**Kick-off: adjustable pedestal for a boat seat**

Builders of small powerboats want one pedestal for helm and passenger seats that people of different heights share. It bolts to the deck and carries one seat. It changes height, swivels and slides fore and aft, and the user locks each movement by hand.

**Volume and cost:** 15,000 a year, at a factory cost of 70 US dollars or less.

**Movements**
- Seat mounting face 420 mm or less above the deck at its lowest and 480 mm or more at its highest, in steps of 30 mm or less. Height is changed between users, not under way.
- Full-circle swivel. Tightened by hand with 2.5 N·m, it holds at least 20 N·m.
- Fore-and-aft travel of at least 150 mm, locking every 15 mm or closer.
- Height and slide releases need no more than 50 N. Some users will press the height release while seated, so 200 N on it must break nothing.

**Loads**
- Daily use by a 120 kg person.
- 182 kg at rest, centred on the seat, without permanent set.
- 1,126 N rearward on the seat's back, 406 mm above the mounting face, at any height and slide position, without breaking or letting go.
- Samples then go to ABYC H-31 testing, which includes a drop test.

**Interfaces**
- Deck: six countersunk 6 mm or 1/4 inch bolts on a 203.2 mm circle. Footprint no more than 255 mm across.
- Seat: 6 mm or 1/4 inch screws at 127 x 127 mm and at 127 x 305 mm, driven from below with an ordinary socket.

**Environment:** salt spray, strong sun and hosing down. Water must not stand in it.

**Mass:** 4.5 kg or less, because boats carry several.

Materials, processes and suppliers are open.

---

**1. The push on the seat's back sizes the post**

The 182 kg at rest is only 1,785 N. The hard case is 1,126 N on the back with the seat at its highest. I aim for a mounting face at 379 to 531 mm, so that load acts 937 mm above the deck. At the top of a 60 mm high base it gives 1,126 x 0.877 = 988 N·m.

**2. A fixed outer tube, a sliding inner tube, and the swivel on top**

With the swivel above the telescope, the height control stays put while the seat turns. A swivel at the deck would turn the control too, and would carry the largest moment.

Both tubes are drawn 6061-T6, 73 x 5 mm and 60 x 4 mm. Stainless tubes with half those walls would still add about 0.6 kg, and mass is tight.

- Outer tube, at its 72.4 mm turned end: 988,000 / 15,900 mm³ = 62 MPa.
- Inner tube, at the latch hole just above the top bush: 1,126 x 0.68 = 768 N·m on about 7,300 mm³, or 105 MPa. The hole's edge sees two to three times that, about the alloy's yield. A 50 x 4 mm tube would start from about 165 MPa.

**3. Height: a pin in a hole**

A split clamp tightened by an M8 screw at 2.5 N·m pulls 2.5 / (0.2 x 0.008) = 1,560 N. Round the tube that presses with 2π x 1,560 = 9.8 kN, and at a friction of 0.2 it holds 2.0 kN. That barely covers the resting load, and a bump under way would exceed it. A lockable gas spring would lift the seat, but the cost aim rules it out, and height changes only between users.

So a 12 mm stainless pin enters one of seven holes, 25.4 mm apart. Its full diameter bears on 3.5 mm of wall: 1,785 / (12 x 3.5) = 42 MPa. The load goes from pin to outer tube; the plastic collar only steadies the pin's tail. Each hole widens from 12.2 to 14 mm below its seat, to catch a twisted or falling post. At the lowest height the post head stands on the top bush, and that hole sits 2 mm higher so that the pin still enters.

A screw's dog point runs in a keyway opposite the holes. It keeps them in line and stops the post at the top. The keyway is blind, with 3.2 mm left under it, because a slot through the wall would let the top bush squeeze the tube shut. A flat in the bore makes room for it.

**4. A paddle that survives being pressed by a seated user**

The latch spring gives about 45 N at rest and 89 N with the pin drawn 5.9 mm. The finger acts some 50 mm below the pivot and the pin 15 mm above it, so the paddle needs about 30 N. When the pin is jammed by a sitter, 200 N on the paddle becomes 200 x 50 / 15 = 670 N at the link pin. The lever's side walls are therefore about 4 mm thick.

That pull can also draw the pin from under a 120 kg sitter, as friction and spring resist with only 2 x 0.2 x 1,177 + 89 = 560 N, and the seat then drops up to 152 mm. The latch's nose must hook behind the inner tube's wall until the seat is lifted a little; its longer stroke has to be worked out.

**5. Swivel: a wedge, not a slit hub**

A slit hub would grip well, but it opens the ring that carries the tilting load. I keep the hub closed and push a shoe into a vee groove in the post head. Its flanks lie at 30 degrees, so 1,560 N from the knob presses on them with 3,120 N. At a friction of 0.2 on a 35.5 mm radius that holds 22 N·m. The cup on the far side adds 0.15 x 1,560 x 0.0365 = 8.5 N·m.

An acetal cup lines the hub. Its lip takes the weight on about 635 mm², or 2.8 MPa at 1,785 N. A circlip 1 mm above the casting's crown keeps the seat on, however loose the knob is.

**6. Slide: tapered teeth that take up their own play**

A plain pin in a row of holes needs clearance, and the seat would knock. Instead a notched bar swings up onto three lugs under the casting's platform. Their 5 degree flanks wedge in the notches, and tan 5° = 0.09 is below the likely friction, so a push can't drive the bar open. With 18 notches at 12 mm, all three lugs engage in 16 positions over 180 mm.

Lifting the handle 18 degrees drops the teeth about 1 mm clear. Rod, bar and knuckles lie under or beside one channel of the slide plate, so a socket still reaches the seat screws.

**7. Salt and water**

Metals are coated aluminium or stainless; post, swivel and slide run on acetal. Nothing is sealed. Seven holes drain the casting, and an 8 x 3 mm groove under the base drains the post.

**Making it at 15,000 a year**

- *Base and swivel casting:* die-cast A380, powder coated. Volume pays for the dies, which form ribs, pockets and lugs in one shot. They ask for draft and walls near 4 mm.
- *Tubes and post head:* drawn tube, turned, milled or drilled, then anodised.
- *Slide plate, knuckles, shoe:* slices of 6061 extrusion, which suits the cost aim. Each needs one constant section. The plate is gauged to ±0.3 mm between its channels.
- *Collar, lever, knob:* moulded PA6-GF30. *Bushes, cup, glides:* moulded acetal. *Grip:* PP, moulded on the rod.
- *Lock bar:* stamped 316 strip, spot welded to the rod.
- *Latch, pivot pin, key screw, rod:* 316, turned, headed or bent. *Springs:* stainless wire.
- *Bought, all stainless:* link pin, clip, spring pins, circlip, square nut, M8 x 90 stud, M5 screws and lock nuts.

**Assembly**

1. Press the outer tube into the base and swage its neck into the fluted countersink below. Slip on the collar.
2. Press the post head on the inner tube and drive in two spring pins. Add the top bush and foot bushes.
3. Put nut, shoe and cup into the casting, push the post through and fit the circlip.
4. Lower the post into the outer tube and fit the key screw.
5. Put in the latch spring, then the lever with its latch, the pivot pin and the clip. Screw in the knob.
6. Cap the platform with the glides and slide on the plate.
7. Mould the grip on the rod. Thread on the front knuckle, then the bar with the torsion spring; weld the bar, add the rear knuckle, and screw the set under the plate.
8. Try every locking position.

**Check against the brief**

- *Height:* met, 379 to 531 mm in 25.4 mm steps.
- *Slide:* met, 180 mm, locking every 12 mm.
- *Swivel:* full circle met. Holding 20 N·m is to be tested; the sum gives about 30 N·m, but leaves out the drag of the stud's nylon patch. If that takes more than about 0.8 of the 2.5 N·m, the hold falls short, so the drag has to be measured first.
- *Release forces:* to be tested. I expect about 30 N at the paddle, somewhat more with the hooked latch's longer stroke, and 15 N at the slide handle. That handle is light, because its spring is small.
- *200 N on the height release:* missed. It can draw the pin and drop a 120 kg sitter up to 152 mm onto the top bush, which isn't sized for that; the latch's hook and stroke have to be worked out first. I also estimate that the lever cracks at about 240 N on a loaded latch, so a kick could break it.
- *120 kg in daily use:* to be tested. With 5 mm of wall round the casting's stud hole, someone perched 210 mm in front of the post may slightly yield the hole's edge. Repeated daily, that would crack it, so the wall is 8 mm there, which brings the stress down to about 5/8. Its fatigue still has to be worked out, as so thick a casting can hide pores.
- *182 kg at rest:* to be tested; 42 MPa under the pin leaves room. With the slide at its end the load tilts the post with 1,785 x 0.09 = 161 N·m, less than the 247 N·m of the perched sitter above.
- *1,126 N on the back:* to be tested. I expect local yielding at the plate's front slots with the slide fully aft, at the casting's front gussets, and at hole edges in the tubes at full height. The gussets' strain has to be worked out first, as A380 breaks at about 3%.
- *ABYC H-31:* to be tested. The drop is not worked out, and must be before release. Measuring the 406 mm from the cushion would add about a quarter to the plate's moment and use up most of its reserve, so the standard's datum has to be settled too.
- *Deck and seat patterns, socket access:* met. Six countersunk holes lie on 203.2 mm, the plate's slots take 127 x 127 and 127 x 305 mm, and a socket has 11 mm round the screw's axis once the slide bares it. *Footprint:* met, 229 mm.
- *Salt, sun and drainage:* to be tested.
- *Mass:* missed, at an estimated 4.8 kg. The thick outer tube and long hub cost the excess. At least 0.33 kg, of which the thicker wall at the stud hole is about 14 g, must come out of these two; stress at the outer tube's turned end and latch hole, and the seat's rock, then have to be worked out again.
- *Factory cost:* not costed; suppliers' quotes have to be set against the 70 dollars before release.

Two more points stay open. At full height the seat's back may rock about 12 mm, plus 4 mm from the slide; the buyer has yet to say whether that will do. The 6 mm release rod can take a permanent twist if the handle is pulled against its stop with much over 50 N, so it needs a thicker rod or a stop for the handle itself. One trade-off I accept: the swivel seat tapers from 73.5 to 72.35 mm, so it is no exact fit for other 73 mm hubs.

The CAD model still has the plain latch and the heavy tube and hub. Both hold up its release: the first could let a user fall, and the second changes the casting's die. The fatigue at the stud hole, the gussets' strain and the drop hold it up too, until they are worked out, and so does the cost, until it is quoted.

design.py (build123d, millimetres) builds the pieces and their assembly, and ends with product, the parts list, where each made piece names the folder of its shop programs. Its other words: bodies: what moves as one, the first standing still; joins: how the copies of a body hold; joints: a tree, each at 0 in the pose drawn; after: joints that move first; holds_by: the pair that keeps a setting, or hand, or load; stops: copies that meet at the end of a range; loops: pins that close a linkage; springs: their two ends; order: each copy with the way it comes from, and how far; show: about six seconds of the product at work; stands: false if it is held, hung or bolted down; mounted: what a wall, door or bench holds; comes_out: pulls right out; along: threaded on before the wire is fixed; carries: the load of its use; yearly: how many are made in a year; spec: the ratings, loads, sizes and flows of such a product; aside: pushed off its place meanwhile. Part 1 of 2:

FILE: design.py
"""Boat seat pedestal: a latched telescopic post, a swivel with a clamp knob, and a fore-and-aft slide."""
from math import asin, cos, degrees, radians, sin, tan

from build123d import *


CAST_DRAFT, MOULD_DRAFT = 1.5, 0.6
POST_TURN = -164  # the way the lever points, from the slide's front
KNOB_TURN = -37

# Base; deck pattern: 6 holes on an 8 inch circle
BASE_D, BASE_H, BASE_WALL, RIM_H, DOME_RISE = 229, 60, 4, 16, 2
BOLTS, BOLT_CIRCLE, BOLT_D, SINK_D = 6, 203.2, 8, 13.5
POCKET_W, POCKET_Z = 27, 11
SOCKET_Z, SOCKET_R, BASE_RIB, BOSS_D = 6, 40.7, 2.4, 17
SWAGE_D, SWAGE_Z, SWAGE_ANGLE, FLUTES = 68, 1.2, 30, 12  # the outer tube's neck is swaged into a fluted countersink
SCUPPER_W, SCUPPER_H, SCUPPER_TURN = 8, 3, 225  # lets water out of the post

# Post; both tubes are drawn to +-0.1 on the diameters that run in the bushes
TUBE_D, TUBE_TOP = 73, 243
TUBE_WALL, INNER_D, INNER_WALL, INNER_Z, INNER_L = 5, 60, 4, 2, 300
TUBE_BORE = TUBE_D - 2 * TUBE_WALL
SPIGOT_D, INNER_SPIGOT_D, PRESS = 72.4, 59.4, 0.1  # the tubes' turned ends
HEIGHTS, HEIGHT_STEP, OVERRUN = 7, 25.4, 2  # the overrun lets the latch find the end holes
STROKE = (HEIGHTS - 1) * HEIGHT_STEP
CATCH_D, CATCH_DROP = 14, 2.5  # each latch hole widens below its seat, to catch a twisted post
KEY_THREAD, KEY_PITCH, KEY_THREAD_L, KEY_D, KEY_L, KEY_SLOT = 10, 1, 5, 8.6, 10, 9  # the key screw's dog point runs in the keyway
KEYWAY_DEPTH, KEYWAY_WALL = 4.8, 8  # the keyway is blind, so the inner tube stays a closed ring under the top bush
KEY_SEAT, KEY_HEAD_D, KEY_HEAD_H, KEY_HEX, SPOT_D = 35.7, 15, 4, 6, 15.25
FLANGE_H = 6
BUSH_PLAY, BUSH_L, BUSH_LAND, BUSH_SLIT = 0.3, 22, 10, 1.5
FOOT_PLAY, FOOT_L, FOOT_GAP, PEG_D, PEG_Z = 0.4, 18, 2, 8, 9.5
HEAD_D, HEAD_L, HEAD_BORE = 73.5, 99, 55  # 2-7/8 inch swivel seat
HEAD_Z = TUBE_TOP + FLANGE_H
HEAD_DEPTH = INNER_Z + INNER_L - HEAD_Z
PIN_Z, PIN_D, PIN_L = 285.5, 6, 10  # two spring pins lock the head to the inner tube
STUB_D, STUB_L = 62, 14  # the head's end, which passes through the casting to its circlip
SEAT_TAPER, GROOVE_D = 0.5, 68

# Collar, lever and latch: x from the post's axis, z from the latch's axis
LATCH_Z, LATCH_D, LATCH_HOLE = 230, 12, 12.2
COLLAR_R, COLLAR_H, COLLAR_WALL, NOSE_X, NOSE_W, NOSE_FLARE, LEDGE = 40.2, 38, 3, 75, 34, 13.5, 1.5
COLLAR_TOP = TUBE_TOP - LATCH_Z
WALL_X, STOP_Z = 62, -8  # the spring's seat, and the ribs that stop the lever
LEVER_W, LEVER_WALL, LEVER_TOP, LEVER_X, LEVER_BACK, RELIEF_R = 25, 2.5, 10, 83, 66, 8
PADDLE_W, PADDLE_T, SHOULDER_Z, TIP_W, TIP_X, TIP_Z = 39, 3.5, -29, 26, 88.5, -79
DOT_ROWS, DOT_Z, DOT_PITCH = (3, 4, 5, 4), -52, (5.2, 7.2)
PIVOT_X, PIVOT_Z, PIVOT_END, SWING = 69, -15, 16.5, 21
PIVOT_D, PIVOT_L, PIVOT_HEAD_D, PIVOT_HEAD_H = 5, 36, 8, 1.5
LINK_X, LINK_D, LINK_L = 71, 4, 24
LEVER_SIDE = 4  # the side walls pull the link pin, also when the latch is loaded
LATCH_NOSE, LATCH_TAIL, CLIP_X, CLIP_D, CLIP_OUT, CLIP_T = 25.7, 74.5, 39.4, 9, 18.5, 1.1
LATCH_TRAVEL = (LINK_X - PIVOT_X) * (1 / cos(radians(SWING)) - 1) - PIVOT_Z * tan(radians(SWING))
COIL_D, COIL_WIRE, COIL_TURNS, COIL_FREE = 16.4, 1.8, 4, 27.5
COIL_L = WALL_X - CLIP_X - CLIP_T

# Swivel: z from the top of the cup's ring
HUB_Z, HUB_R, HUB_BORE, CAST_WALL = 289, 44.3, 39.2, 4
BOWL_Z, BOWL_R, BOWL_TOP_R = 25, 55.5, 70
RING_R, RING_H, PAD_R, PAD_W, CUP_WALL, CUP_PLAY = 47, 7, 59.5, 42, 2.5, 0.35  # the pad leaves 8 mm of wall round the stud's hole
HUB_FOOT = CUP_WALL + 0.3 - RING_H  # the hub goes on down inside the ring
POST_TOP = HEAD_Z + HEAD_L - HUB_Z
CROWN_Z = POST_TOP + CUP_WALL + CAST_WALL
LIP_R = STUB_D / 2 + 0.8
CIRCLIP_GAP = 1  # the hub tilts onto its cup before the crown can touch the circlip
CIRCLIP_Z, CIRCLIP_D, CIRCLIP_T, CIRCLIP_GROOVE = HUB_Z + CROWN_Z + CIRCLIP_GAP, 59, 2, 2.15  # DIN 471 groove for a 62 shaft
DRAIN_D, DRAIN_R, DRAIN_Y, RIB_TURN = 3.4, 49, 10.7, 56
RIB_BLEND = 20  # the bowl's ribs run out level with the crown
SHOE_W, SHOE_H, SHOE_BACK, SHOE_FREE, EAR_W, EAR_T = 20, 13, 42, 2.6, 25, 3.3
SHOE_R, WEDGE_R, WEDGE = 34.5, 38, 30  # the shoe's nose is a wedge in the post head's vee groove
NUT_W, NUT_T, NUT_SEAT, STUD_HOLE = 13, 6.5, 51.2, 8.5
KNOB_X, KNOB_Z, KNOB_D, KNOB_H, NECK_D, NECK_L, LOBES = 68.5, 7, 52, 14, 16.4, 60, 8
STUD_D, STUD_PITCH, STUD_L = 8, 1.25, 90
SILL_Z, ROOF_Z = KNOB_Z - SHOE_H / 2 - 0.5, KNOB_Z + SHOE_H / 2 + 0.5

# Slide: z from the plate's top; the extrusion is gauged to +-0.3 between its channels
PLATE_Z, PLATE_L, PLATE_W, PLATE_H, PLATE_T, SLIDE_AT = 379, 338, 178, 22, 3, 18
GUTTER_W, GUTTER_H, LIP_W, CORNER_R, WINDOW_D = 9, 5, 13, 3.5, 92
SLOT_XS, SLOT_Y, SLOT_L, SLOT_W = (-152.5, -39.5, 93.5, 152.5), 65, 18, 10  # 5-1/4 inch square and 5 x 12 inch seat patterns
CROSS_AT, CROSS_L, CROSS_W, CROSS_R = 63.5, 27, 7, 2.5  # 5 inch square seat pattern
PLATE_HOLES = [(x, side * y, d) for x, y, d in ((-117, 69, 7), (117, 69, 7), (160, 33, 8)) for side in (1, -1)]
CHANNEL_H = PLATE_H - GUTTER_H - 2 * PLATE_T
DECK_L, DECK_W, DECK_T = 124, 166, 6  # the casting's platform
FRAME_L, FRAME_W, FRAME_H, GUSSET_T, GUSSET_TURN = 119, 149, 10.5, 6, 51  # the ribs under it
GLIDE_L, GLIDE_PLAY, SOCKET_PLAY = 131, 0.15, 0.25
GLIDE_Z = PLATE_Z - PLATE_H + PLATE_T + CHANNEL_H / 2 + GLIDE_PLAY
DECK_Z = GLIDE_Z - DECK_T / 2 + 0.4 * SOCKET_PLAY - HUB_Z  # the glides rest on the platform

# Slide lock: y and z from the rod's axis. It all lies under the near channel, clear of a socket on the seat's bolts
ROD_D, ROD_OUT, ROD_DOWN, ROD_BEND = 6, 7.5, 3.5, 7.5
ROD_Y, ROD_Z = -PLATE_W / 2 - ROD_OUT, PLATE_Z - PLATE_H - ROD_DOWN
HANDLE_X, HANDLE_L, HANDLE_DROOP, LIFT = 179, 119, 49, 18
GRIP_FROM, GRIP_RIB, GRIP_END, GRIP_W, BEAD_W, ANCHOR_D, ANCHOR_AT = 30, 97, 122, 27, 2, 2.5, 10
KNUCKLE_D, KNUCKLE_L, KNUCKLE_FOOT, KNUCKLE_SCREW_Y, KNUCKLE_HOLE = 11, 17, 5, 14.6, 5.5
KNUCKLE_X = (PLATE_L - KNUCKLE_L) / 2
BAR_L, BAR_T, BAR_UP, WELD_XS = PLATE_L - 2 * KNUCKLE_L - 0.2, 2.5, 7.5, (-143, -111, 111, 143)
BAR_W, TAB_Y, TAB_W, TAB_L, HEAD_ROOM = 21.8, 11, 7.8, 3.5, 9.2
NOTCHES, NOTCH_PITCH, NOTCH_W, NOTCH_Y = 18, 12, 6, 14
LUGS, LUG_TAPER, LUG_DOWN, LUG_NOSE, RACK_L = 3, 5, 7, 2, 36  # the notches wedge on the lugs' self-locking taper
RACK_Y, RACK_TOP = ROD_Y + NOTCH_Y + 1, ROD_Z + ROD_DOWN - 0.8 - HUB_Z
SPRING_X, SPRING_GAP, SPRING_R, SPRING_WIRE, SPRING_PITCH = -129, 16.5, 5, 2.5, 2.6
LEG_LENGTHS, EYE_R, EYE_ANGLE, EYE_TAIL, PRELOAD = (12, 19), 3, 190, 3.5, 17
LEG_ANGLES = -degrees(asin((ROD_OUT - SPRING_R - SPRING_WIRE / 2) / (LEG_LENGTHS[0] + EYE_R))), 45
SPRING_SWEEP = 5 * 360 + LEG_ANGLES[0] - LEG_ANGLES[1]
SPRING_L = SPRING_PITCH * SPRING_SWEEP / 360
SPRING_NOTCH = (SPRING_R + SPRING_WIRE / 2) / cos(radians(LEG_ANGLES[1])) + (ROD_D / 2 + BAR_T) * tan(radians(LEG_ANGLES[1]))
SLIDE_END = KNUCKLE_X - 4 / cos(radians(30)) - GLIDE_L / 2  # a glide meets the corner of an M5 nut

UP = (Align.CENTER, Align.CENTER, Align.MIN)
DOWN = (Align.CENTER, Align.CENTER, Align.MAX)


def lean(height, angle=MOULD_DRAFT):
    return height * tan(radians(angle))


def outline(*corners, on=Plane.XZ):
    """A face through corners (u, v); a third number rounds that corner."""
    with BuildSketch(on) as sketch:
        Polygon([c[:2] for c in corners], align=None)
        for u, v, radius in (c for c in corners if len(c) == 3):
            fillet(sketch.vertices().sort_by_distance((u, v, 0))[0], radius)
    return sketch.sketch


def both_sides(*half, on):
    """An outline that is symmetric about u = 0, from one half of its corners."""
    return outline(*half, *[(-u, *rest) for u, *rest in half[::-1]], on=on)


def drafted(sketch, height, angle):
    """A prism up (or down) from a level sketch, whose sides lean in by angle (out, if negative)."""
    root = Plane(sketch.faces()[0].center(), z_dir=(0, 0, height))
    with BuildPart() as prism:
        extrude(sketch, abs(height), dir=root.z_dir)
        draft([f for f in prism.faces() if abs(f.normal_at().Z) < 0.5], root, angle)
    return prism.part


def dome():
    rim, crown = (BASE_D / 2 - lean(RIM_H, 4), RIM_H), (TUBE_D / 2 + 1, BASE_H)
    with BuildSketch(Plane.XZ) as sketch:
        with BuildLine():
            Polyline(crown, (0, BASE_H), (0, 0), (BASE_D / 2, 0), rim)
            SagittaArc(crown, rim, DOME_RISE)
        make_face()
    return sketch.sketch


def bolt_pocket(grow):
    """The U-shaped pocket round a deck bolt, or its wall."""
    with BuildPart() as pocket:
        with BuildSketch(Plane.XY.offset(POCKET_Z - grow), mode=Mode.PRIVATE) as plan, Locations((BOLT_CIRCLE / 2 + POCKET_W, 0)):
            SlotCenterToCenter(2 * POCKET_W, POCKET_W + 2 * grow)
        add(drafted(plan.sketch, BASE_H, -4))
        fillet(pocket.edges().group_by(Axis.Z)[0], 1.5)
    return pocket.part


def scupper():
    with BuildPart() as groove:
        extrude(both_sides((SCUPPER_W / 2, 0), (SCUPPER_W / 2 - 1, SCUPPER_H, 1), on=Plane.YZ), BASE_D / 2 + 1, dir=(1, 0, 0))
    return Rot(Z=SCUPPER_TURN) * groove.part


def countersink():
    """The fluted hole under the base's socket"""
    throat, cone = SWAGE_D / 2 + 0.15, SOCKET_Z - 1
    with BuildPart() as hole:
        revolve(outline((0, 0), (throat + lean(cone, SWAGE_ANGLE), 0), (throat, cone), (throat - 0.05, SOCKET_Z), (0, SOCKET_Z)))
        with PolarLocations(throat + 0.3, FLUTES):
            Cone(3.4, 1.1, cone - 0.5, align=UP)
    return hole.part


def make_base():
    with BuildPart() as bay:  # one of twelve between the ribs
        with BuildSketch() as plan:
            Circle(BASE_D / 2 - BASE_WALL - 0.3)
            Circle(SOCKET_R, mode=Mode.SUBTRACT)
            for angle, side in ((0, Align.MAX), (180 / BOLTS, Align.MIN)):
                with Locations(Rot(Z=angle) * Pos(0, BASE_RIB / 2 * (-1 if angle else 1))):
                    Rectangle(2 * BASE_D, BASE_D, align=(Align.CENTER, side), mode=Mode.SUBTRACT)
            with Locations(((BOLT_CIRCLE + BOSS_D) / 2, 0)):
                SlotCenterToCenter(BOSS_D, BOSS_D, mode=Mode.SUBTRACT)
            fillet(plan.vertices(), 4)
        extrude(amount=BASE_H, taper=CAST_DRAFT)
        revolve(Pos(0, 0, -BASE_WALL / cos(radians(30))) * dome(), mode=Mode.INTERSECT)
        fillet(bay.faces().filter_by(lambda f: f.normal_at().Z > 0.2).edges(), 1.5)
        add(bolt_pocket(BASE_WALL), mode=Mode.SUBTRACT)
        mirror(about=Plane.XZ)
    with BuildPart() as base:
        revolve(dome())
        fillet(base.edges().filter_by_position(Axis.Z, RIM_H - 1, RIM_H + 1), 7)
        with PolarLocations(0, BOLTS):
            add(bolt_pocket(0), mode=Mode.SUBTRACT)
        fillet(base.edges(Select.NEW), 1)
        with PolarLocations(0, BOLTS):
            add(bay.part, mode=Mode.SUBTRACT)
        with Locations((0, 0, POCKET_Z)), PolarLocations(BOLT_CIRCLE / 2, BOLTS):
            Cone(BOLT_D / 2 + lean(POCKET_Z, 2), BOLT_D / 2 - 0.1, POCKET_Z, align=DOWN, mode=Mode.SUBTRACT)
            Cone(BOLT_D / 2 - 0.5, SINK_D / 2, (SINK_D - BOLT_D + 1) / 2, align=DOWN, mode=Mode.SUBTRACT)
        bore = (SPIGOT_D - PRESS) / 2
        revolve(outline((0, SOCKET_Z), (bore, SOCKET_Z), (bore, BASE_H - 1.5), (bore + 0.6, BASE_H), (0, BASE_H)), mode=Mode.SUBTRACT)
        add([countersink(), scupper()], mode=Mode.SUBTRACT)
    return base.part


def swaged_lip():
    """The outer tube's neck as it is swaged out"""
    bore, bend, end = TUBE_BORE / 2, -1.5, SWAGE_Z - SOCKET_Z
    with BuildPart() as lip:
        revolve(outline((bore, 0), (bore, bend), (bore + lean(bend - end, SWAGE_ANGLE), end), (SOCKET_R, end), (SOCKET_R, 0)))
        add(Pos(0, 0, -SOCKET_Z) * countersink(), mode=Mode.INTERSECT)
    return lip.part


def make_outer_tube(neck=0):
    """With the length of its neck, the tube before it is swaged."""
    bore, spigot, seat, length = TUBE_BORE / 2, SPIGOT_D / 2, BASE_H - SOCKET_Z - 0.5, TUBE_TOP - SOCKET_Z
    with BuildPart() as tube:
        revolve(outline((bore, 0), (spigot - 0.5, 0), (spigot, 1.5), (spigot, seat), (TUBE_D / 2, seat + 0.5), (TUBE_D / 2, length), (bore, length)))
        add(revolve(outline((bore, 0), (bore, -neck), (SWAGE_D / 2, -neck), (SWAGE_D / 2, 0)), mode=Mode.PRIVATE) if neck else swaged_lip())
        with Locations(Plane.YZ.location * Pos(0, LATCH_Z - SOCKET_Z)):
            Cylinder(LATCH_HOLE / 2, TUBE_D, align=UP, mode=Mode.SUBTRACT)
            Cylinder(KEY_THREAD / 2, TUBE_D, align=DOWN, mode=Mode.SUBTRACT)
            with Locations((0, 0, -KEY_SEAT)):
                Cylinder(SPOT_D / 2, TUBE_WALL, align=DOWN, mode=Mode.SUBTRACT)
    return tube.part


# At the lowest height the post head stands on the top bush, so that hole is raised by the overrun
NOTCH_ZS = [LATCH_Z - INNER_Z - (LATCH_HOLE - LATCH_D) / 2 - k * HEIGHT_STEP + OVERRUN * (k == 0) for k in range(HEIGHTS)]
KEY_ZS = (LATCH_Z - INNER_Z - STROKE - OVERRUN + (KEY_SLOT - KEY_D) / 2, LATCH_Z - INNER_Z + OVERRUN)
CROSS_HOLES = (PEG_D, PEG_Z), (PIN_D, PIN_Z - INNER_Z)
CATCH_ANGLE = asin((CATCH_D - LATCH_HOLE) / 2 / CATCH_DROP)
SEAT_EDGE = LATCH_HOLE / 2 * cos(CATCH_ANGLE), LATCH_HOLE / 2 * sin(CATCH_ANGLE)
CATCH_EDGE = CATCH_D / 2 * cos(CATCH_ANGLE), CATCH_D / 2 * sin(CATCH_ANGLE) - CATCH_DROP


def inner_bore():
    """A flat thickens the wall behind the keyway"""
    with BuildSketch() as bore:
        Circle(INNER_D / 2 - INNER_WALL)
        with Locations((KEYWAY_WALL - INNER_D / 2, 0)):
            Rectangle(INNER_D, INNER_D, align=(Align.MAX, Align.CENTER), mode=Mode.SUBTRACT)
        fillet(bore.vertices().group_by(Axis.X)[0], 5)
    return bore.sketch


def make_inner_tube():
    spigot, seat = INNER_SPIGOT_D / 2, INNER_L - HEAD_DEPTH
    with BuildSketch() as notch:
        Circle(LATCH_HOLE / 2)
        with Locations((0, -CATCH_DROP)):
            Circle(CATCH_D / 2)
        add(both_sides(CATCH_EDGE, SEAT_EDGE, on=Plane.XY))
    with BuildPart() as tube:
        revolve(outline((0, 0), (INNER_D / 2, 0), (INNER_D / 2, seat - 0.5), (spigot, seat), (spigot, INNER_L - 1.5), (spigot - 0.5, INNER_L), (0, INNER_L)))
        extrude(inner_bore(), INNER_L, mode=Mode.SUBTRACT)
        with BuildSketch(Plane.YZ), Locations([(0, z) for z in NOTCH_ZS]):
            add(notch.sketch)
        extrude(amount=INNER_D, mode=Mode.SUBTRACT)
        with BuildSketch(Plane.YZ.offset(-INNER_D / 2)), Locations((0, sum(KEY_ZS) / 2)):
            SlotCenterToCenter(KEY_ZS[1] - KEY_ZS[0], KEY_SLOT, rotation=90)
        extrude(amount=KEYWAY_DEPTH, mode=Mode.SUBTRACT)
        for d, z in CROSS_HOLES:
            with Locations(Plane.YZ.location * Pos(0, z)):
                Hole(d / 2)
    return tube.part


def make_key_screw():
    """Its head seats on the outer tube and holds the collar, flush"""
    dog, thread, head = KEY_D / 2, KEY_THREAD / 2, KEY_HEAD_D / 2
    with BuildPart() as screw:
        revolve(outline((0, -KEY_L), (dog - 0.5, -KEY_L), (dog, 0.5 - KEY_L), (dog, -KEY_THREAD_L), (thread, thread - dog - KEY_THREAD_L), (thread, 0),
                        (head, 0), (head, KEY_HEAD_H - 0.6), (head - 0.6, KEY_HEAD_H), (0, KEY_HEAD_H)))
        with BuildSketch(Plane.XY.offset(KEY_HEAD_H)):
            RegularPolygon(KEY_HEX / 2, 6, major_radius=False)
        extrude(amount=-KEY_HEX / 2, mode=Mode.SUBTRACT)
    return screw.part


def bush_holes():
    """For the latch and the key screw"""
    with BuildPart() as latch, Locations(Plane.YZ.location * Pos(0, -COLLAR_TOP, INNER_D / 2 - 2)):
        Cylinder(LATCH_D / 2 + 0.4, TUBE_D, align=UP)
    with BuildPart() as key, Locations(Plane.YZ.location * Pos(0, -COLLAR_TOP, 2 - INNER_D / 2)):
        Cylinder(KEY_THREAD / 2 + 0.15, TUBE_D, align=DOWN)
    return [latch.part, key.part]


def make_top_bush():
    """It bears on a plain land at the tube's mouth, and is slit so that it beds in the bore."""
    bore, skin, rim, thin = (INNER_D + BUSH_PLAY) / 2, TUBE_BORE / 2, TUBE_D / 2, lean(BUSH_L - BUSH_LAND)
    slit = both_sides((BUSH_SLIT / 2 + lean(BUSH_L, 1), -BUSH_L), (BUSH_SLIT / 2, 0), (BUSH_SLIT / 2 + lean(FLANGE_H, 1), FLANGE_H), on=Plane.XZ)
    with BuildPart() as bush:
        revolve(outline((bore, 0), (bore, -BUSH_LAND), (bore + thin, -BUSH_L), (skin - lean(BUSH_L), -BUSH_L), (skin, 0), (rim - 4.2, 0), (rim - 4.1, FLANGE_H - 2.5),
                        (rim - 2.2, FLANGE_H - 2.5), (rim - 2.1, 0), (rim, 0), (rim - lean(FLANGE_H, 2), FLANGE_H, 0.8), (bore + lean(FLANGE_H), FLANGE_H)))
        extrude(slit, TUBE_D, dir=(0, -1, 0), mode=Mode.SUBTRACT)
        add(bush_holes(), mode=Mode.SUBTRACT)
    return bush.part


def make_foot_bush():
    outer = (TUBE_BORE - FOOT_PLAY) / 2
    with BuildPart() as bush:
        Cylinder(outer, FOOT_L)
        Hole(INNER_D / 2)
        with BuildSketch(Plane.YZ.offset(FOOT_GAP)):
            Rectangle(TUBE_D, FOOT_L - 0.1)
        extrude(amount=outer, taper=MOULD_DRAFT, mode=Mode.INTERSECT)
        with Locations(Plane.YZ.offset(INNER_D / 2 - 3)):
            Cone(PEG_D / 2 - 0.1, PEG_D / 2 - 0.03, 4, align=UP)
            Cone(2.2, 2, 3, align=UP, mode=Mode.SUBTRACT)
    return bush.part


SEAT_Z, GROOVE_Z, CIRCLIP_TOP = (z - HEAD_Z for z in (HUB_Z - RING_H, HUB_Z + KNOB_Z, CIRCLIP_Z + CIRCLIP_T))


def seat_r(z):
    """The swivel seat's radius at z on the post head; its taper follows the cup's draft."""
    return HEAD_D / 2 - lean(z - SEAT_Z, SEAT_TAPER)

def wedge_half(r):
    """Half the height of the shoe's wedge, and of its groove, at the radius r."""
    return SHOE_H / 2 - lean(WEDGE_R - r, WEDGE)

def make_post_head():
    bore, floor, stub, top = (INNER_SPIGOT_D - PRESS) / 2, GROOVE_D / 2, STUB_D / 2, HEAD_L + STUB_L
    with BuildPart() as head:
        revolve(outline((bore + 0.5, 0), (HEAD_D / 2, 0), (HEAD_D / 2, SEAT_Z), (seat_r(HEAD_L - 1), HEAD_L - 1), (seat_r(HEAD_L) - 1, HEAD_L), (stub, HEAD_L),
                        (stub, top - 1), (stub - 1, top), (HEAD_BORE / 2, top), (HEAD_BORE / 2, HEAD_DEPTH), (bore, HEAD_DEPTH), (bore, 1.5)))
        revolve(outline(*[(r, GROOVE_Z + side * wedge_half(r)) for r, side in ((floor, -1), (WEDGE_R, -1), (WEDGE_R, 1), (floor, 1))]), mode=Mode.SUBTRACT)
        with BuildSketch(Plane.XZ), Locations((CIRCLIP_D / 2, CIRCLIP_TOP)):
            Rectangle(stub, CIRCLIP_GROOVE, align=(Align.MIN, Align.MAX))
        revolve(mode=Mode.SUBTRACT)
        with Locations(Plane.YZ.location * Pos(0, PIN_Z - HEAD_Z)):
            Hole(PIN_D / 2)
    return head.part


COLLAR_FOOT = Plane.XY.offset(COLLAR_TOP - COLLAR_H)


def nose_plan(inset, end):
    """The lever housing's outline, from the post's axis out to end."""
    root, tip = (NOSE_W / 2 - inset + lean(NOSE_X - x, NOSE_FLARE) for x in (0, end))
    return outline((0, -root), (end, -tip), (end, tip), (0, root), on=Plane.XY)


def lever_slot():
    low, half, wall = COLLAR_TOP - COLLAR_H, LEVER_W / 2 + 0.3, WALL_X + COLLAR_WALL
    with BuildPart() as slot:
        extrude(outline((wall - 4, low), (NOSE_X + 5, low), (NOSE_X + 2, COLLAR_TOP), (wall - lean(COLLAR_TOP - STOP_Z), COLLAR_TOP), (wall, STOP_Z), (wall - 3, STOP_Z)), LEVER_W, both=True)
        extrude(outline((-half - lean(COLLAR_H), low), (half + lean(COLLAR_H), low), (half, COLLAR_TOP), (-half, COLLAR_TOP), on=Plane.YZ), 2 * NOSE_X, both=True, mode=Mode.INTERSECT)
    return slot.part


def collar_holes():
    """For the latch, the key screw and the pivot pin; the last is blind on the near side."""
    with BuildPart() as latch, Locations(Plane.YZ.offset(INNER_D / 2)):
        Cylinder(LATCH_D / 2 + 0.2, TUBE_D, align=UP)
    with BuildPart() as key, Locations(Plane.YZ.offset(-INNER_D / 2)):
        Cylinder(KEY_HEAD_D / 2 + 0.15, TUBE_D, align=DOWN)
    with BuildPart() as pivot, Locations(Plane.XZ.location * Pos(PIVOT_X, PIVOT_Z, -PIVOT_END)):
        Cylinder(PIVOT_D / 2 - 0.025, 2 * TUBE_D, align=UP)
    return [latch.part, key.part, pivot.part]


def make_collar():
    below = COLLAR_H - COLLAR_TOP
    with BuildPart() as hollow:  # open below
        with BuildSketch(COLLAR_FOOT) as plan:
            add(nose_plan(COLLAR_WALL, WALL_X + COLLAR_WALL))
            Circle(CLIP_X - lean(below) - 0.05, mode=Mode.SUBTRACT)
            fillet(plan.vertices(), 1)
        extrude(amount=COLLAR_H - COLLAR_WALL, taper=MOULD_DRAFT)
        with BuildSketch(Plane.XY.offset(STOP_Z), mode=Mode.PRIVATE) as box:  # the spring's seat and two ribs
            with Locations((WALL_X + lean(-STOP_Z), 0)):
                Rectangle(2 * COLLAR_WALL, TUBE_D, align=(Align.MIN, Align.CENTER))
            with Locations((WALL_X - 15, 0)), GridLocations(0, LEVER_W - LEVER_WALL, 1, 2):
                Rectangle(34, LEVER_WALL - 0.3)
        add(drafted(box.sketch, COLLAR_H, -MOULD_DRAFT), mode=Mode.SUBTRACT)
    with BuildPart() as collar:
        with BuildSketch(COLLAR_FOOT, mode=Mode.PRIVATE) as plan:
            Circle(COLLAR_R)
            add(nose_plan(0, NOSE_X))
            fillet(plan.vertices().filter_by_position(Axis.X, 10, COLLAR_R - 1), 40)
            fillet(plan.vertices().group_by(Axis.X)[-1], 2.5)
        add(drafted(plan.sketch, COLLAR_H, MOULD_DRAFT))
        fillet(collar.edges().group_by(Axis.Z)[-1], 1.2)
        with Locations(COLLAR_FOOT):
            Cone(TUBE_D / 2 + 0.17 + lean(COLLAR_H, 0.5), TUBE_D / 2 + 0.17, COLLAR_H, align=UP, mode=Mode.SUBTRACT)
        add([hollow.part, lever_slot(), *collar_holes()], mode=Mode.SUBTRACT)
        with Locations((WALL_X + COLLAR_WALL, 0, COLLAR_TOP)):  # the ledge behind the lever
            Box(2 * LEDGE + 0.6, LEVER_W, 2 * LEDGE, mode=Mode.SUBTRACT)
    return collar.part


def swung(u, v):
    """Where a point of the lever lies at rest that is u, v from the pivot when the paddle is pressed home."""
    a = radians(SWING)
    return PIVOT_X + u * cos(a) - v * sin(a), PIVOT_Z + u * sin(a) + v * cos(a)


TOE = swung(-15, STOP_Z - PIVOT_Z)


def lever_side(back):
    """In side view, all that lies behind the lever's front, or behind the inside of its skin."""
    top = LEVER_TOP - min(back, LEVER_WALL)
    with BuildSketch(Plane.XZ) as sketch:
        with BuildLine():
            Polyline((TIP_X - back, TIP_Z), (TIP_X - back, TIP_Z - 30), (0, TIP_Z - 30), (0, top + lean(LEVER_BACK, 1)), (LEVER_X - back, top - lean(LEVER_X - LEVER_BACK, 1)), (LEVER_X - back, DOT_Z))
            TangentArc((LEVER_X - back, DOT_Z), (TIP_X - back, TIP_Z), tangent=(0, -1))
        make_face()
        fillet(sketch.vertices().sort_by_distance((LEVER_X - back, top, 0))[0], 6 - back)
    return sketch.sketch


def lever_hollow():
    """The room behind the lever and between its side walls, which end in the toes that stop it."""
    skin, sky = LEVER_X - PADDLE_T + 1, LEVER_TOP + 30
    with BuildPart() as walls:
        extrude(outline((skin, PIVOT_Z - 7.8), (PIVOT_X, PIVOT_Z - 7.5), (TOE[0], TOE[1] - 6.5), TOE, (LEVER_BACK, TOE[1] + lean(LEVER_BACK - TOE[0], SWING)), (LEVER_BACK, sky), (skin, sky)), 2 * PADDLE_W, both=True)
        with BuildSketch(Plane.YZ.offset(TOE[0] - 1)):
            Rectangle(LEVER_W - 2 * LEVER_SIDE + 0.6, 100)
        extrude(amount=40, taper=MOULD_DRAFT, mode=Mode.SUBTRACT)
    with BuildPart() as hollow:
        extrude(lever_side(PADDLE_T), 2 * PADDLE_W, both=True)
        extrude(outline((0, 0), (LEVER_BACK, 0), (LEVER_BACK, sky), (0, sky)), 2 * PADDLE_W, both=True)
        add(walls.part, mode=Mode.SUBTRACT)
        with Locations((LEVER_BACK - 0.5, 0)):  # the notch in the top clears the latch's tail
            Cylinder(RELIEF_R, sky, align=UP)
    return hollow.part


def lever_holes():
    """The pivot's bearing and the link pin's slot"""
    with BuildPart() as holes:
        with BuildSketch(Plane.XZ.offset(-LEVER_W / 2 - 1)):
            with Locations((PIVOT_X, PIVOT_Z)):
                Circle(PIVOT_D / 2 + 0.1)
            with Locations((LINK_X, 0.8)):
                SlotCenterToCenter(2.6, LINK_D + 0.2, rotation=90)
        extrude(amount=2 * PADDLE_W)
    return holes.part


def make_lever():
    root = TOE[0] - 1
    spread = lean(LEVER_X - root)
    half = [(TIP_W / 2 + spread, TIP_Z, 2), (PADDLE_W / 2 - 3 + spread, DOT_Z - 10, 30), (PADDLE_W / 2 + spread, SHOULDER_Z, 1), (LEVER_W / 2 + 0.2, SHOULDER_Z + 5, 1), (LEVER_W / 2 + 0.2, LEVER_TOP + 4)]
    ridge = outline((LEVER_X - 1, DOT_Z + 2), (LEVER_X - 13, DOT_Z - 13, 1), (TIP_X - PADDLE_T, TIP_Z + 1), (TIP_X - PADDLE_T - 0.5, TIP_Z + 7))  # for the finger tips
    rib = outline((LEVER_X - 1, -6), (PIVOT_X + 3.5, -8), (PIVOT_X + 3.5, SHOULDER_Z), (LEVER_X - 4, DOT_Z - 12), (LEVER_X - 0.5, DOT_Z - 13))  # stiffens the neck
    ribs = []
    for side_view, apart in ((ridge, LEVER_W - 4), (rib, 11)):
        with BuildPart() as pair:
            extrude(side_view, PADDLE_W, both=True)
            with BuildSketch(Plane.YZ.offset(LEVER_X - 14)), GridLocations(apart, 0, 2, 1):
                Rectangle(2, 200)
            extrude(amount=20, taper=-MOULD_DRAFT, mode=Mode.INTERSECT)
        ribs += pair.solids()
    with BuildPart() as lever:
        extrude(both_sides(*half, on=Plane.YZ.offset(root)), TIP_X - root, taper=MOULD_DRAFT)
        extrude(lever_side(0), PADDLE_W, both=True, mode=Mode.INTERSECT)
        fillet(lever.edges(Select.NEW).filter_by(lambda e: e.center().X > LEVER_BACK), 1)
        add(lever_hollow(), mode=Mode.SUBTRACT)
        add(ribs)
        for row, count in enumerate(DOT_ROWS):
            z = DOT_Z - row * DOT_PITCH[1]
            x = LEVER_X + (TIP_X - LEVER_X) * ((DOT_Z - z) / (DOT_Z - TIP_Z)) ** 2
            with Locations(Plane.YZ.location * Pos(0, z, x - 0.6)), GridLocations(DOT_PITCH[0], 0, count, 1):
                Cone(1.5, 0.5, 1.3, align=UP)
        add(lever_holes(), mode=Mode.SUBTRACT)
    return lever.part


def make_latch():
    length, groove, r = LATCH_TAIL - LATCH_NOSE, CLIP_X - LATCH_NOSE, LATCH_D / 2
    with BuildPart() as latch:
        Cylinder(r, length, align=UP)
        chamfer(latch.edges().filter_by(GeomType.CIRCLE), 0.8)
        revolve(outline((CLIP_D / 2, groove), (r, groove), (r, groove + CLIP_T + 0.05), (CLIP_D / 2, groove + CLIP_T + 0.05)), mode=Mode.SUBTRACT)
        with Locations(Plane.XZ.location * Pos(0, LINK_X - LATCH_NOSE)):
            Cylinder(LINK_D / 2 - 0.015, 2 * LATCH_D, mode=Mode.SUBTRACT)
    return latch.part


def make_pivot_pin():
    """Knurled under its head, to bite in the collar. The cheek slopes away under the head, so a blade prises it out"""
    with BuildPart() as pin:
        Cylinder(PIVOT_D / 2, PIVOT_L, align=UP)
        with Locations((0, 0, PIVOT_L)):
            Cylinder(PIVOT_HEAD_D / 2, PIVOT_HEAD_H, align=UP)
        chamfer([pin.edges().filter_by(GeomType.CIRCLE).sort_by(Axis.Z)[end] for end in (0, -1)], PIVOT_D / 10)
    return pin.part


def make_latch_spring():
    with BuildPart() as spring:
        Cylinder(COIL_D / 2, COIL_L, align=UP)
        Hole(COIL_D / 2 - COIL_WIRE)
    return spring.part


def pad_plan(radius, width, z, ring=0):
    """The knob's pad, or the cup's lug under it with the ring that it leaves."""
    with BuildSketch(Plane.XY.offset(z)) as plan:
        Circle(radius)
        Rectangle(radius, width, align=(Align.MIN, Align.CENTER), mode=Mode.INTERSECT)
        fillet(plan.vertices().group_by(Axis.X)[-1], 5)
        if ring:
            Circle(ring)
            fillet(plan.vertices().filter_by(lambda v: abs(Vector(v).length - ring) < 0.01 and abs(v.Y) > 1), 1.5)
    return plan.sketch


def bore_r(z):
    return HUB_BORE - lean(z, 1)


def cup_bore():
    low, high = (seat_r(z + HUB_Z - HEAD_Z) + CUP_PLAY / 2 for z in (-RING_H, POST_TOP))
    with BuildPart() as bore:
        revolve(outline((0, -RING_H), (low, -RING_H), (high, POST_TOP, 0.6), (LIP_R, POST_TOP), (LIP_R - 0.1, POST_TOP + CUP_WALL), (0, POST_TOP + CUP_WALL)))
    return bore.part


def make_cup():
    """A sleeve with a thrust lip. Its ring caps the hub's foot, and the lug keys it and shuts the pocket of shoe and nut."""
    top, floor, gap = POST_TOP + CUP_WALL, CUP_WALL - RING_H, SHOE_W / 2 + 0.3
    with BuildPart() as cup:
        extrude(pad_plan(PAD_R + 3, PAD_W + 6, -RING_H, RING_R), RING_H, taper=1)
        fillet(cup.edges().group_by(Axis.Z)[-1], 1)
        add(drafted(pad_plan(PAD_R, PAD_W + 0.6, floor, HUB_R + 0.2), -floor, -1), mode=Mode.SUBTRACT)
        revolve(outline((0, floor), (bore_r(floor) - 0.02, floor), (bore_r(top) - 0.02, top, 1.2), (0, top)))
        with BuildSketch(Plane.XY.offset(floor)), Locations((NUT_SEAT - 0.5, 0)), GridLocations(0, NUT_W - 4, 1, 2):  # ribs under shoe and nut
            Rectangle(NUT_SEAT - HUB_BORE + 1, 1.8, align=(Align.MAX, Align.CENTER))
        extrude(amount=SILL_Z - floor, taper=1)
        add(cup_bore(), mode=Mode.SUBTRACT)
        extrude(both_sides((gap, SILL_Z), (gap + lean(top), top), on=Plane.YZ), PAD_R, dir=(1, 0, 0), mode=Mode.SUBTRACT)  # gap for the shoe
        with Locations((DRAIN_R, DRAIN_Y), (DRAIN_R, -DRAIN_Y)):
            Hole(DRAIN_D / 2 + 0.2)
    return cup.part


def sump():
    """Cores the knob's pad out from above"""
    with BuildSketch(Plane.XY.offset(BOWL_Z + CAST_WALL + 3)) as plan:
        Circle(BOWL_R - 3)
        Circle(HUB_R - 0.2, mode=Mode.SUBTRACT)
        Rectangle(PAD_R, PAD_W - 2 * CAST_WALL, align=(Align.MIN, Align.CENTER), mode=Mode.INTERSECT)
        fillet(plan.vertices(), 2)
    return Rot(Z=KNOB_TURN) * drafted(plan.sketch, ROOF_Z - BOWL_Z - 3, 2.5)


def drains():
    """One in each bay of the bowl and two in the sump"""
    with BuildPart() as holes:
        with Locations((0, 0, BOWL_Z)), PolarLocations(DRAIN_R, 5, RIB_TURN - 30, 300):
            Cone(DRAIN_D / 2 + 0.6, DRAIN_D / 2 + 0.3, CAST_WALL, align=UP)
        with Locations(Rot(Z=KNOB_TURN)), Locations((DRAIN_R, DRAIN_Y, HUB_FOOT), (DRAIN_R, -DRAIN_Y, HUB_FOOT)):
            Cone(DRAIN_D / 2 + 0.3, DRAIN_D / 2 - 0.3, ROOF_Z + CAST_WALL - HUB_FOOT, align=UP)
    return holes.solids()


def rack():
    """A shelf that reaches out under the plate's lip, and the lock lugs beneath it"""
    bar, tip, shelf, back = ROD_Z - ROD_D / 2 - HUB_Z, ROD_Z - LUG_DOWN - HUB_Z, DECK_Z - FRAME_H, 3.5 - FRAME_W / 2
    root, knee = ((NOTCH_W / 2 + lean(z - bar, LUG_TAPER), z) for z in (shelf, tip + LUG_NOSE))
    with BuildPart() as lugs:
        with BuildSketch(Plane.XZ), GridLocations(NOTCH_PITCH, 0, LUGS, 1):
            add(both_sides((knee[0] - lean(LUG_NOSE, 30), tip, 0.6), knee, root, on=Plane.XY))
        extrude(amount=DECK_W)
        with BuildSketch(Plane.XY.offset(shelf)):
            Rectangle(RACK_L, 2 * DECK_W)
        extrude(amount=RACK_TOP - shelf)
        add(drafted(both_sides((RACK_L / 2, RACK_Y), (RACK_L / 2, back), on=Plane.XY.offset(RACK_TOP)), tip - RACK_TOP, 3), mode=Mode.INTERSECT)
    return lugs.part


def rack_window():
    """A gap in the platform's edge, through which the upper die forms the rack's top"""
    inner = 0.5 - FRAME_W / 2
    return drafted(both_sides((RACK_L / 2, -DECK_W), (RACK_L / 2, inner), on=Plane.XY.offset(RACK_TOP)), DECK_Z + DECK_T - RACK_TOP, -3)


def make_swivel(drilled=True):
    top, floor, seat = DECK_Z + DECK_T, BOWL_Z + CAST_WALL, POST_TOP + CUP_WALL
    rim, knob_side = BOWL_TOP_R - CAST_WALL + 1.2, Rot(Z=KNOB_TURN)
    with BuildPart() as ribs:
        with BuildSketch(Plane.XY.offset(floor - 1)), PolarLocations(BOWL_R, 6, RIB_TURN):
            Rectangle(34, CAST_WALL + 0.3)
        extrude(amount=top - floor, taper=CAST_DRAFT)
        revolve(outline((0, 0), (BOWL_TOP_R, 0), (BOWL_TOP_R, top - 2), (rim - 2, top - 2), (HUB_R + 2, CROWN_Z, RIB_BLEND), (0, CROWN_Z)), mode=Mode.INTERSECT)
    with BuildPart() as well:
        revolve(outline((HUB_R - 0.5, floor, 2), (BOWL_R - 3, floor, 2), (rim, top), (0, top), (0, CROWN_Z), (HUB_R - 1.6, CROWN_Z, 3)))
        add(sump())
        add(ribs.part, mode=Mode.SUBTRACT)
    under_deck = Plane.XY.offset(DECK_Z).rotated((180, 0, 0))
    with BuildPart() as braces:  # carry the platform's corners into the bowl
        with BuildSketch(under_deck):
            for angle in (GUSSET_TURN, -GUSSET_TURN):
                Rectangle(DECK_W + 18, GUSSET_T, rotation=angle)
        extrude(amount=DECK_Z - floor, taper=CAST_DRAFT)
        revolve(outline((0, floor), (BOWL_R, floor), (BOWL_TOP_R + 10, DECK_Z - FRAME_H), (DECK_W, DECK_Z - FRAME_H), (DECK_W, DECK_Z), (0, DECK_Z)), mode=Mode.INTERSECT)
        with BuildSketch(under_deck, mode=Mode.PRIVATE) as frame:
            RectangleRounded(FRAME_L, FRAME_W, 3)
        with BuildSketch(under_deck, mode=Mode.PRIVATE) as bays:
            Rectangle(FRAME_L - 9, FRAME_W - 9)
            for angle in (GUSSET_TURN, -GUSSET_TURN):
                Rectangle(2 * DECK_W, GUSSET_T - 0.4, rotation=angle, mode=Mode.SUBTRACT)
            fillet(bays.vertices(), 2)
        add(drafted(frame.sketch, -FRAME_H, CAST_DRAFT) - [drafted(bay, -FRAME_H, -3) for bay in bays.sketch.faces()])
    with BuildPart() as swivel:
        revolve(outline((0, HUB_FOOT), (HUB_R, HUB_FOOT), (HUB_R + lean(BOWL_Z - HUB_FOOT, 1), BOWL_Z, 1.5), (BOWL_R, BOWL_Z, 2.5), (BOWL_TOP_R, DECK_Z, 1.5), (BOWL_TOP_R + 1.6, DECK_Z), (BOWL_TOP_R + 1.6, DECK_Z + 1), (0, DECK_Z + 1)))
        with BuildSketch(Plane.XY.offset(DECK_Z)) as deck:
            Rectangle(DECK_L, DECK_W)
            Circle(BOWL_TOP_R + 2)
            fillet(deck.vertices(), 2)
        extrude(amount=DECK_T, taper=2)
        add([braces.part, rack()])
        add(knob_side * drafted(pad_plan(PAD_R - 0.3, PAD_W, HUB_FOOT), floor + 14 - HUB_FOOT, -1))  # runs out in the bowl's flare, so the die can draw
        add([well.part, rack_window(), *drains()], mode=Mode.SUBTRACT)
        revolve(outline((0, HUB_FOOT), (bore_r(HUB_FOOT), HUB_FOOT), (bore_r(seat), seat, 0.8), (LIP_R, seat), (LIP_R - 0.3, CROWN_Z), (0, CROWN_Z)), mode=Mode.SUBTRACT)
        spread = lean(ROOF_Z - HUB_FOOT, 1)
        with BuildSketch(Plane.XY.offset(HUB_FOOT).rotated((0, 0, KNOB_TURN)), mode=Mode.PRIVATE) as pocket:  # for shoe and nut
            Rectangle(SHOE_BACK + SHOE_FREE + spread, EAR_W + 1.2, align=(Align.MIN, Align.CENTER))
            Rectangle(NUT_SEAT + spread, NUT_W + 1.1, align=(Align.MIN, Align.CENTER))
            fillet(pocket.vertices(), 1)
        add(drafted(pocket.sketch, ROOF_Z - HUB_FOOT, 1), mode=Mode.SUBTRACT)
        if drilled:
            with Locations(knob_side * Plane.YZ.location * Pos(0, KNOB_Z, NUT_SEAT - 1)):
                Cylinder(STUD_HOLE / 2, 10, align=UP, mode=Mode.SUBTRACT)
    return swivel.part


def shoe_section():
    """Its ears lie behind the cup's wall, and keep it in the hub when that is off the post."""
    with BuildSketch() as section:
        Rectangle(SHOE_BACK, SHOE_W, align=(Align.MIN, Align.CENTER))
        with Locations((SHOE_BACK, 0)):
            Rectangle(EAR_T, EAR_W, align=(Align.MAX, Align.CENTER))
        Circle(SHOE_R, mode=Mode.SUBTRACT)
        fillet(section.vertices(), 0.8)
    return section.sketch


def make_shoe():
    with BuildPart() as shoe:
        extrude(shoe_section(), SHOE_H / 2, both=True)
        for side in (1, -1):
            revolve(outline((SHOE_R - 1, side * wedge_half(SHOE_R - 1)), (WEDGE_R, side * SHOE_H / 2), (SHOE_R - 1, side * SHOE_H / 2)), mode=Mode.SUBTRACT)
    return shoe.part


STUD_HEAD = SHOE_BACK + STUD_L - KNOB_X


def make_knob():
    neck, face = NECK_D / 2 + lean(NECK_L, 1), NECK_L + KNOB_H
    with BuildPart() as knob:
        with BuildSketch(Plane.XY.offset(NECK_L), mode=Mode.PRIVATE) as lobes:
            Circle(KNOB_D / 2)
            with PolarLocations(KNOB_D / 2 + 4.2, LOBES, 180 / LOBES):
                Circle(6, mode=Mode.SUBTRACT)
            fillet(lobes.vertices(), 3)
        add(drafted(lobes.sketch, KNOB_H, 1))
        revolve(outline((0, NECK_L), (KNOB_D / 2 + 0.2, NECK_L), (KNOB_D / 2 + 0.2, face - 1.2, 5.5), (NECK_D / 2, face), (0, face)), mode=Mode.INTERSECT)
        Cone(NECK_D / 2, neck, NECK_L, align=UP)
        revolve(outline((neck, NECK_L), (KNOB_D / 2 - 4.2, NECK_L), (KNOB_D / 2 - 4.4, face - 4, 2), (neck + 2, face - 3.2, 1.5)), mode=Mode.SUBTRACT)
        with Locations((0, 0, STUD_HEAD)):
            add(make_stud(), mode=Mode.SUBTRACT)
    return knob.part


GLIDE_W, GLIDE_H = LIP_W - PLATE_T - 0.3, CHANNEL_H - 2 * GLIDE_PLAY


def make_glide():
    with BuildPart() as glide:
        with BuildSketch() as face:  # the ends beyond the platform are relieved, and lead the plate on
            Rectangle(GLIDE_L, GLIDE_H)
            chamfer(face.vertices(), 1.5)
        extrude(amount=GLIDE_W, taper=0.5)
        chamfer(glide.edges().group_by(Axis.Z)[-1], 0.6)
        with BuildSketch():
            Rectangle(DECK_L + 0.6, DECK_T + SOCKET_PLAY)
        extrude(amount=(DECK_W - PLATE_W) / 2 + LIP_W + 0.1, taper=0.5, mode=Mode.SUBTRACT)
    return glide.part

def plate_section():
    edge, wall, floor = PLATE_W / 2, PLATE_W / 2 - PLATE_T, -GUTTER_H - PLATE_T
    web, lip = wall - GUTTER_W, PLATE_T - PLATE_H
    half = [(web - 2.5, -PLATE_T, 1), (web - 2.5, floor, 1.5), (wall, floor, 0.5), (wall, lip, 0.5), (edge - LIP_W, lip, 0.8), (edge - LIP_W, -PLATE_H, 0.8),
            (edge, -PLATE_H, CORNER_R), (edge, 0, 0.5), (wall, 0, 0.5), (wall, -GUTTER_H, 1), (web, -GUTTER_H, 1), (web, 0, 0.5)]
    return both_sides(*half, on=Plane.YZ)


SLOTS = [(x, side * SLOT_Y) for x in SLOT_XS for side in (1, -1)]


def make_plate():
    with BuildPart() as plate:
        extrude(plate_section(), PLATE_L / 2, both=True)
        with BuildSketch():
            Circle(WINDOW_D / 2)
            with Locations(SLOTS):
                SlotOverall(SLOT_L, SLOT_W)
            with PolarLocations(CROSS_AT * 2 ** 0.5, 4, 45):
                RectangleRounded(CROSS_L, CROSS_W, CROSS_R)
            for x, y, d in PLATE_HOLES:
                with Locations((x, y)):
                    Circle(d / 2)
        extrude(amount=-PLATE_T - 1, mode=Mode.SUBTRACT)
        with Locations([(x, ROD_Y + KNUCKLE_SCREW_Y, -PLATE_H) for x in (KNUCKLE_X, -KNUCKLE_X)]):
            Cylinder(KNUCKLE_HOLE / 2, PLATE_T + 1, align=UP, mode=Mode.SUBTRACT)
    return plate.part


JAW_Z = -(TAB_Y + TAB_W) * sin(radians(LIFT)) - (ROD_D / 2 + BAR_T) * cos(radians(LIFT))  # where the lock bar's tab lands


def knuckle_section(jaw):
    """An eye on a foot. The lock bar's end bears on the eye and on a toe beyond the screw; in front, the toe ends in a jaw that stops the handle."""
    under, toe, web = ROD_DOWN - KNUCKLE_FOOT, ROD_OUT + LIP_W, KNUCKLE_SCREW_Y + HEAD_ROOM / 2 + 0.1
    back, low = BAR_W + 0.2, -ROD_D / 2 - BAR_T
    end = [(web, JAW_Z, 0.5), (KNUCKLE_SCREW_Y, JAW_Z, 0.5), (KNUCKLE_SCREW_Y, JAW_Z - 1.6, 0.5), (back, JAW_Z - 3.4, 2)] if jaw else [(web, low, 0.6), (back, low, 0.6)]
    with BuildSketch(Plane.YZ) as section:
        Circle(KNUCKLE_D / 2)
        add(outline((0, under), (toe, under, 1), (toe, ROD_DOWN + 1), (0, ROD_DOWN + 1), on=Plane.XY))
        add(outline((web - 2, under), (web, under), *end, (back, under + 1), (toe, ROD_DOWN - 1), (web - 2, ROD_DOWN - 1), on=Plane.XY))
        with Locations((ROD_OUT, ROD_DOWN)):
            RectangleRounded(PLATE_W, PLATE_H, CORNER_R, align=Align.MIN, mode=Mode.SUBTRACT)
        Circle(ROD_D / 2 + 0.15, mode=Mode.SUBTRACT)
    return section.sketch


def make_knuckle(jaw=False):
    with BuildPart() as knuckle:
        extrude(knuckle_section(jaw), KNUCKLE_L / 2, both=True)
        with Locations((0, KNUCKLE_SCREW_Y)):
            Hole(KNUCKLE_HOLE / 2)
        with Locations((0, KNUCKLE_SCREW_Y, JAW_Z + 1)):  # lets the screw's head pass the jaw
            Cylinder(HEAD_ROOM / 2, KNUCKLE_L, align=DOWN, mode=Mode.SUBTRACT)
    return knuckle.part


def make_front_knuckle():
    return make_knuckle(jaw=True)


NOTCH_XS = [(k - (NOTCHES - 1) / 2) * NOTCH_PITCH for k in range(NOTCHES)]


def make_lock_bar():
    inner, outer = ROD_D / 2, ROD_D / 2 + BAR_T
    with BuildPart() as bar:
        extrude(outline((-outer, BAR_UP), (-outer, -outer, outer), (BAR_W, -outer), (BAR_W, -inner), (-inner, -inner, inner), (-inner, BAR_UP), on=Plane.YZ), BAR_L / 2, both=True)
        with BuildSketch(Plane.XY.offset(-outer)), Locations((BAR_L / 2 + TAB_L, TAB_Y)):  # stop tab
            Rectangle(4 * TAB_L, TAB_W, align=(Align.MAX, Align.MIN))
        extrude(amount=BAR_T)
        with BuildSketch():
            with Locations([(x, NOTCH_Y) for x in NOTCH_XS]):
                RectangleRounded(NOTCH_W, BAR_W, 1, align=(Align.CENTER, Align.MIN))
            with Locations((SPRING_X, SPRING_NOTCH)):
                RectangleRounded(SPRING_GAP, BAR_W, 1, align=(Align.CENTER, Align.MAX))
        extrude(amount=BAR_UP, both=True, mode=Mode.SUBTRACT)
        with BuildSketch(Plane.XZ.offset(outer)), Locations([(x, 0) for x in WELD_XS]):  # the marks of the spot welds
            Circle(2.5)
        extrude(amount=-0.15, mode=Mode.SUBTRACT)
    return bar.part


ROD_L = HANDLE_X + PLATE_L / 2 - 1  # from its plain end to the handle's axis


def make_rod():
    """The handle runs along -y from the origin."""
    with BuildPart() as rod:
        with BuildLine():
            FilletPolyline((-ROD_L, 0), (0, 0), (0, -HANDLE_L), radius=ROD_BEND)
        with BuildSketch(Plane.YZ.offset(-ROD_L)):
            Circle(ROD_D / 2)
        sweep()
        chamfer(rod.faces().filter_by(GeomType.PLANE).edges(), 0.5)
        with Locations((0, ANCHOR_AT - HANDLE_L)):  # keys the grip
            Hole(ANCHOR_D / 2)
    return rod.part


def make_grip():
    """A blade with beaded edges, a channel for the rod, a cross rib and a closed tip, moulded over the handle."""
    half, neck, rib = GRIP_W / 2, ROD_D / 2 + 3, -GRIP_RIB
    blade = both_sides((half, rib - 1), (half, -GRIP_FROM - 12, 14), (neck - 1, -GRIP_FROM - 2), on=Plane.XY)
    bead = blade - both_sides((half - BEAD_W, rib - 2), (half - BEAD_W, -GRIP_FROM - 13, 12), (neck - 2, -GRIP_FROM - 4), on=Plane.XY)
    channel = both_sides((neck, rib - 1), (neck, -GRIP_FROM, 1), on=Plane.XY)
    guard = both_sides((half + 1.5, rib - 3, 1), (half + 1.5, rib, 1), on=Plane.XY)
    tip = both_sides((half - 3.5, -GRIP_END, 6), (half - 0.7, rib - 12, 30), (half - 0.7, rib - 1), on=Plane.XY)
    with BuildPart() as grip:
        add([drafted(tip, height, 4) for height in (5.5, -5.5)])
        fillet(grip.faces().sort_by(Axis.Z)[-1].edges().filter_by(lambda e: e.center().Y < rib - 2), 2.5)
        add([drafted(plan, height, 3) for plan, height in ((blade, -3), (bead, 1), (channel, 2), (channel, -5.5), (guard, 6.5), (guard, -6))])
        with BuildSketch(Plane.XY.offset(-5.5), mode=Mode.PRIVATE) as cores:  # cored from behind
            add(both_sides((half - 5.8, 2.5 - GRIP_END, 2), (half - 3.1, rib - 12, 20), (half - 3.1, rib - 3, 1), on=Plane.XY))
            Rectangle(ROD_D + 3.6, 2 * GRIP_END, mode=Mode.SUBTRACT)
        add([drafted(core, 8.2, 1) for core in cores.sketch.faces()], mode=Mode.SUBTRACT)
        extrude(both_sides((ROD_D / 2, 0), (ROD_D / 2 + 0.1, 3), on=Plane.XZ), GRIP_RIB, dir=(0, -1, 0), mode=Mode.SUBTRACT)
        add(make_rod(), mode=Mode.SUBTRACT)
    return grip.part


def spring_path():
    """The tail and the eye that lie on the plate's wall, their leg, the coil, and the leg under the lock bar."""
    coil = Edge.make_helix(SPRING_PITCH, SPRING_L, SPRING_R, lefthand=True).rotate(Axis.Z, LEG_ANGLES[0])
    first, last = (Vector(0, -length).rotate(Axis.Z, angle) for angle, length in zip(LEG_ANGLES, LEG_LENGTHS))
    top = coil @ 0 - first
    eye = Edge.make_circle(EYE_R, Plane(top - Vector(0, 0, EYE_R), x_dir=(0, 0, 1), z_dir=first.cross(Vector(0, 0, 1))), 0, EYE_ANGLE)
    return Edge.make_line(eye @ 1, eye @ 1 + (eye % 1) * EYE_TAIL), eye, Edge.make_line(top, coil @ 0), coil, Edge.make_line(coil @ 1, coil @ 1 + last)


def make_torsion_spring():
    with BuildPart() as spring:
        tail, eye, leg, coil, last = spring_path()
        for run, start in ((Wire([leg, eye, tail]), coil @ 0), (coil, coil @ 0), (last, coil @ 1)):
            with BuildSketch(Plane(start, z_dir=Vector(0, 0, 1).cross(start))):
                Circle(SPRING_WIRE / 2)
            sweep(path=run, is_frenet=run is coil)
    return spring.part


# Bought parts

def hexagon(flats, height):
    with BuildPart() as part:
        with BuildSketch():
            RegularPolygon(flats / 2, 6, major_radius=False)
        extrude(amount=height)
        corner = flats / 2 / cos(radians(30)) + 0.01
        revolve(outline((0, 0), (flats / 2 - 0.01, 0), (corner, 0.06 * flats), (corner, height - 0.06 * flats), (flats / 2 - 0.01, height), (0, height)), mode=Mode.INTERSECT)
    return part.part


def make_stud():
    with BuildPart() as bolt:
        Cylinder(STUD_D / 2, STUD_L, align=DOWN)
        chamfer(bolt.edges().sort_by(Axis.Z)[0], 0.6)
        add(hexagon(13, 5.3))
    return bolt.part


def make_knob_nut():
    with BuildPart() as nut:
        Box(NUT_W, NUT_W, NUT_T, align=UP)
        chamfer(nut.edges().filter_by(Axis.Z), 0.4)
        Hole(STUD_D / 2)
    return nut.part


def make_lock_nut():
    with BuildPart() as nut:
        add(hexagon(8, 4.7))
        with Locations((0, 0, 4.7)):
            Cone(3.75, 3.2, 1.5, align=UP)
        Hole(2.5)
    return nut.part
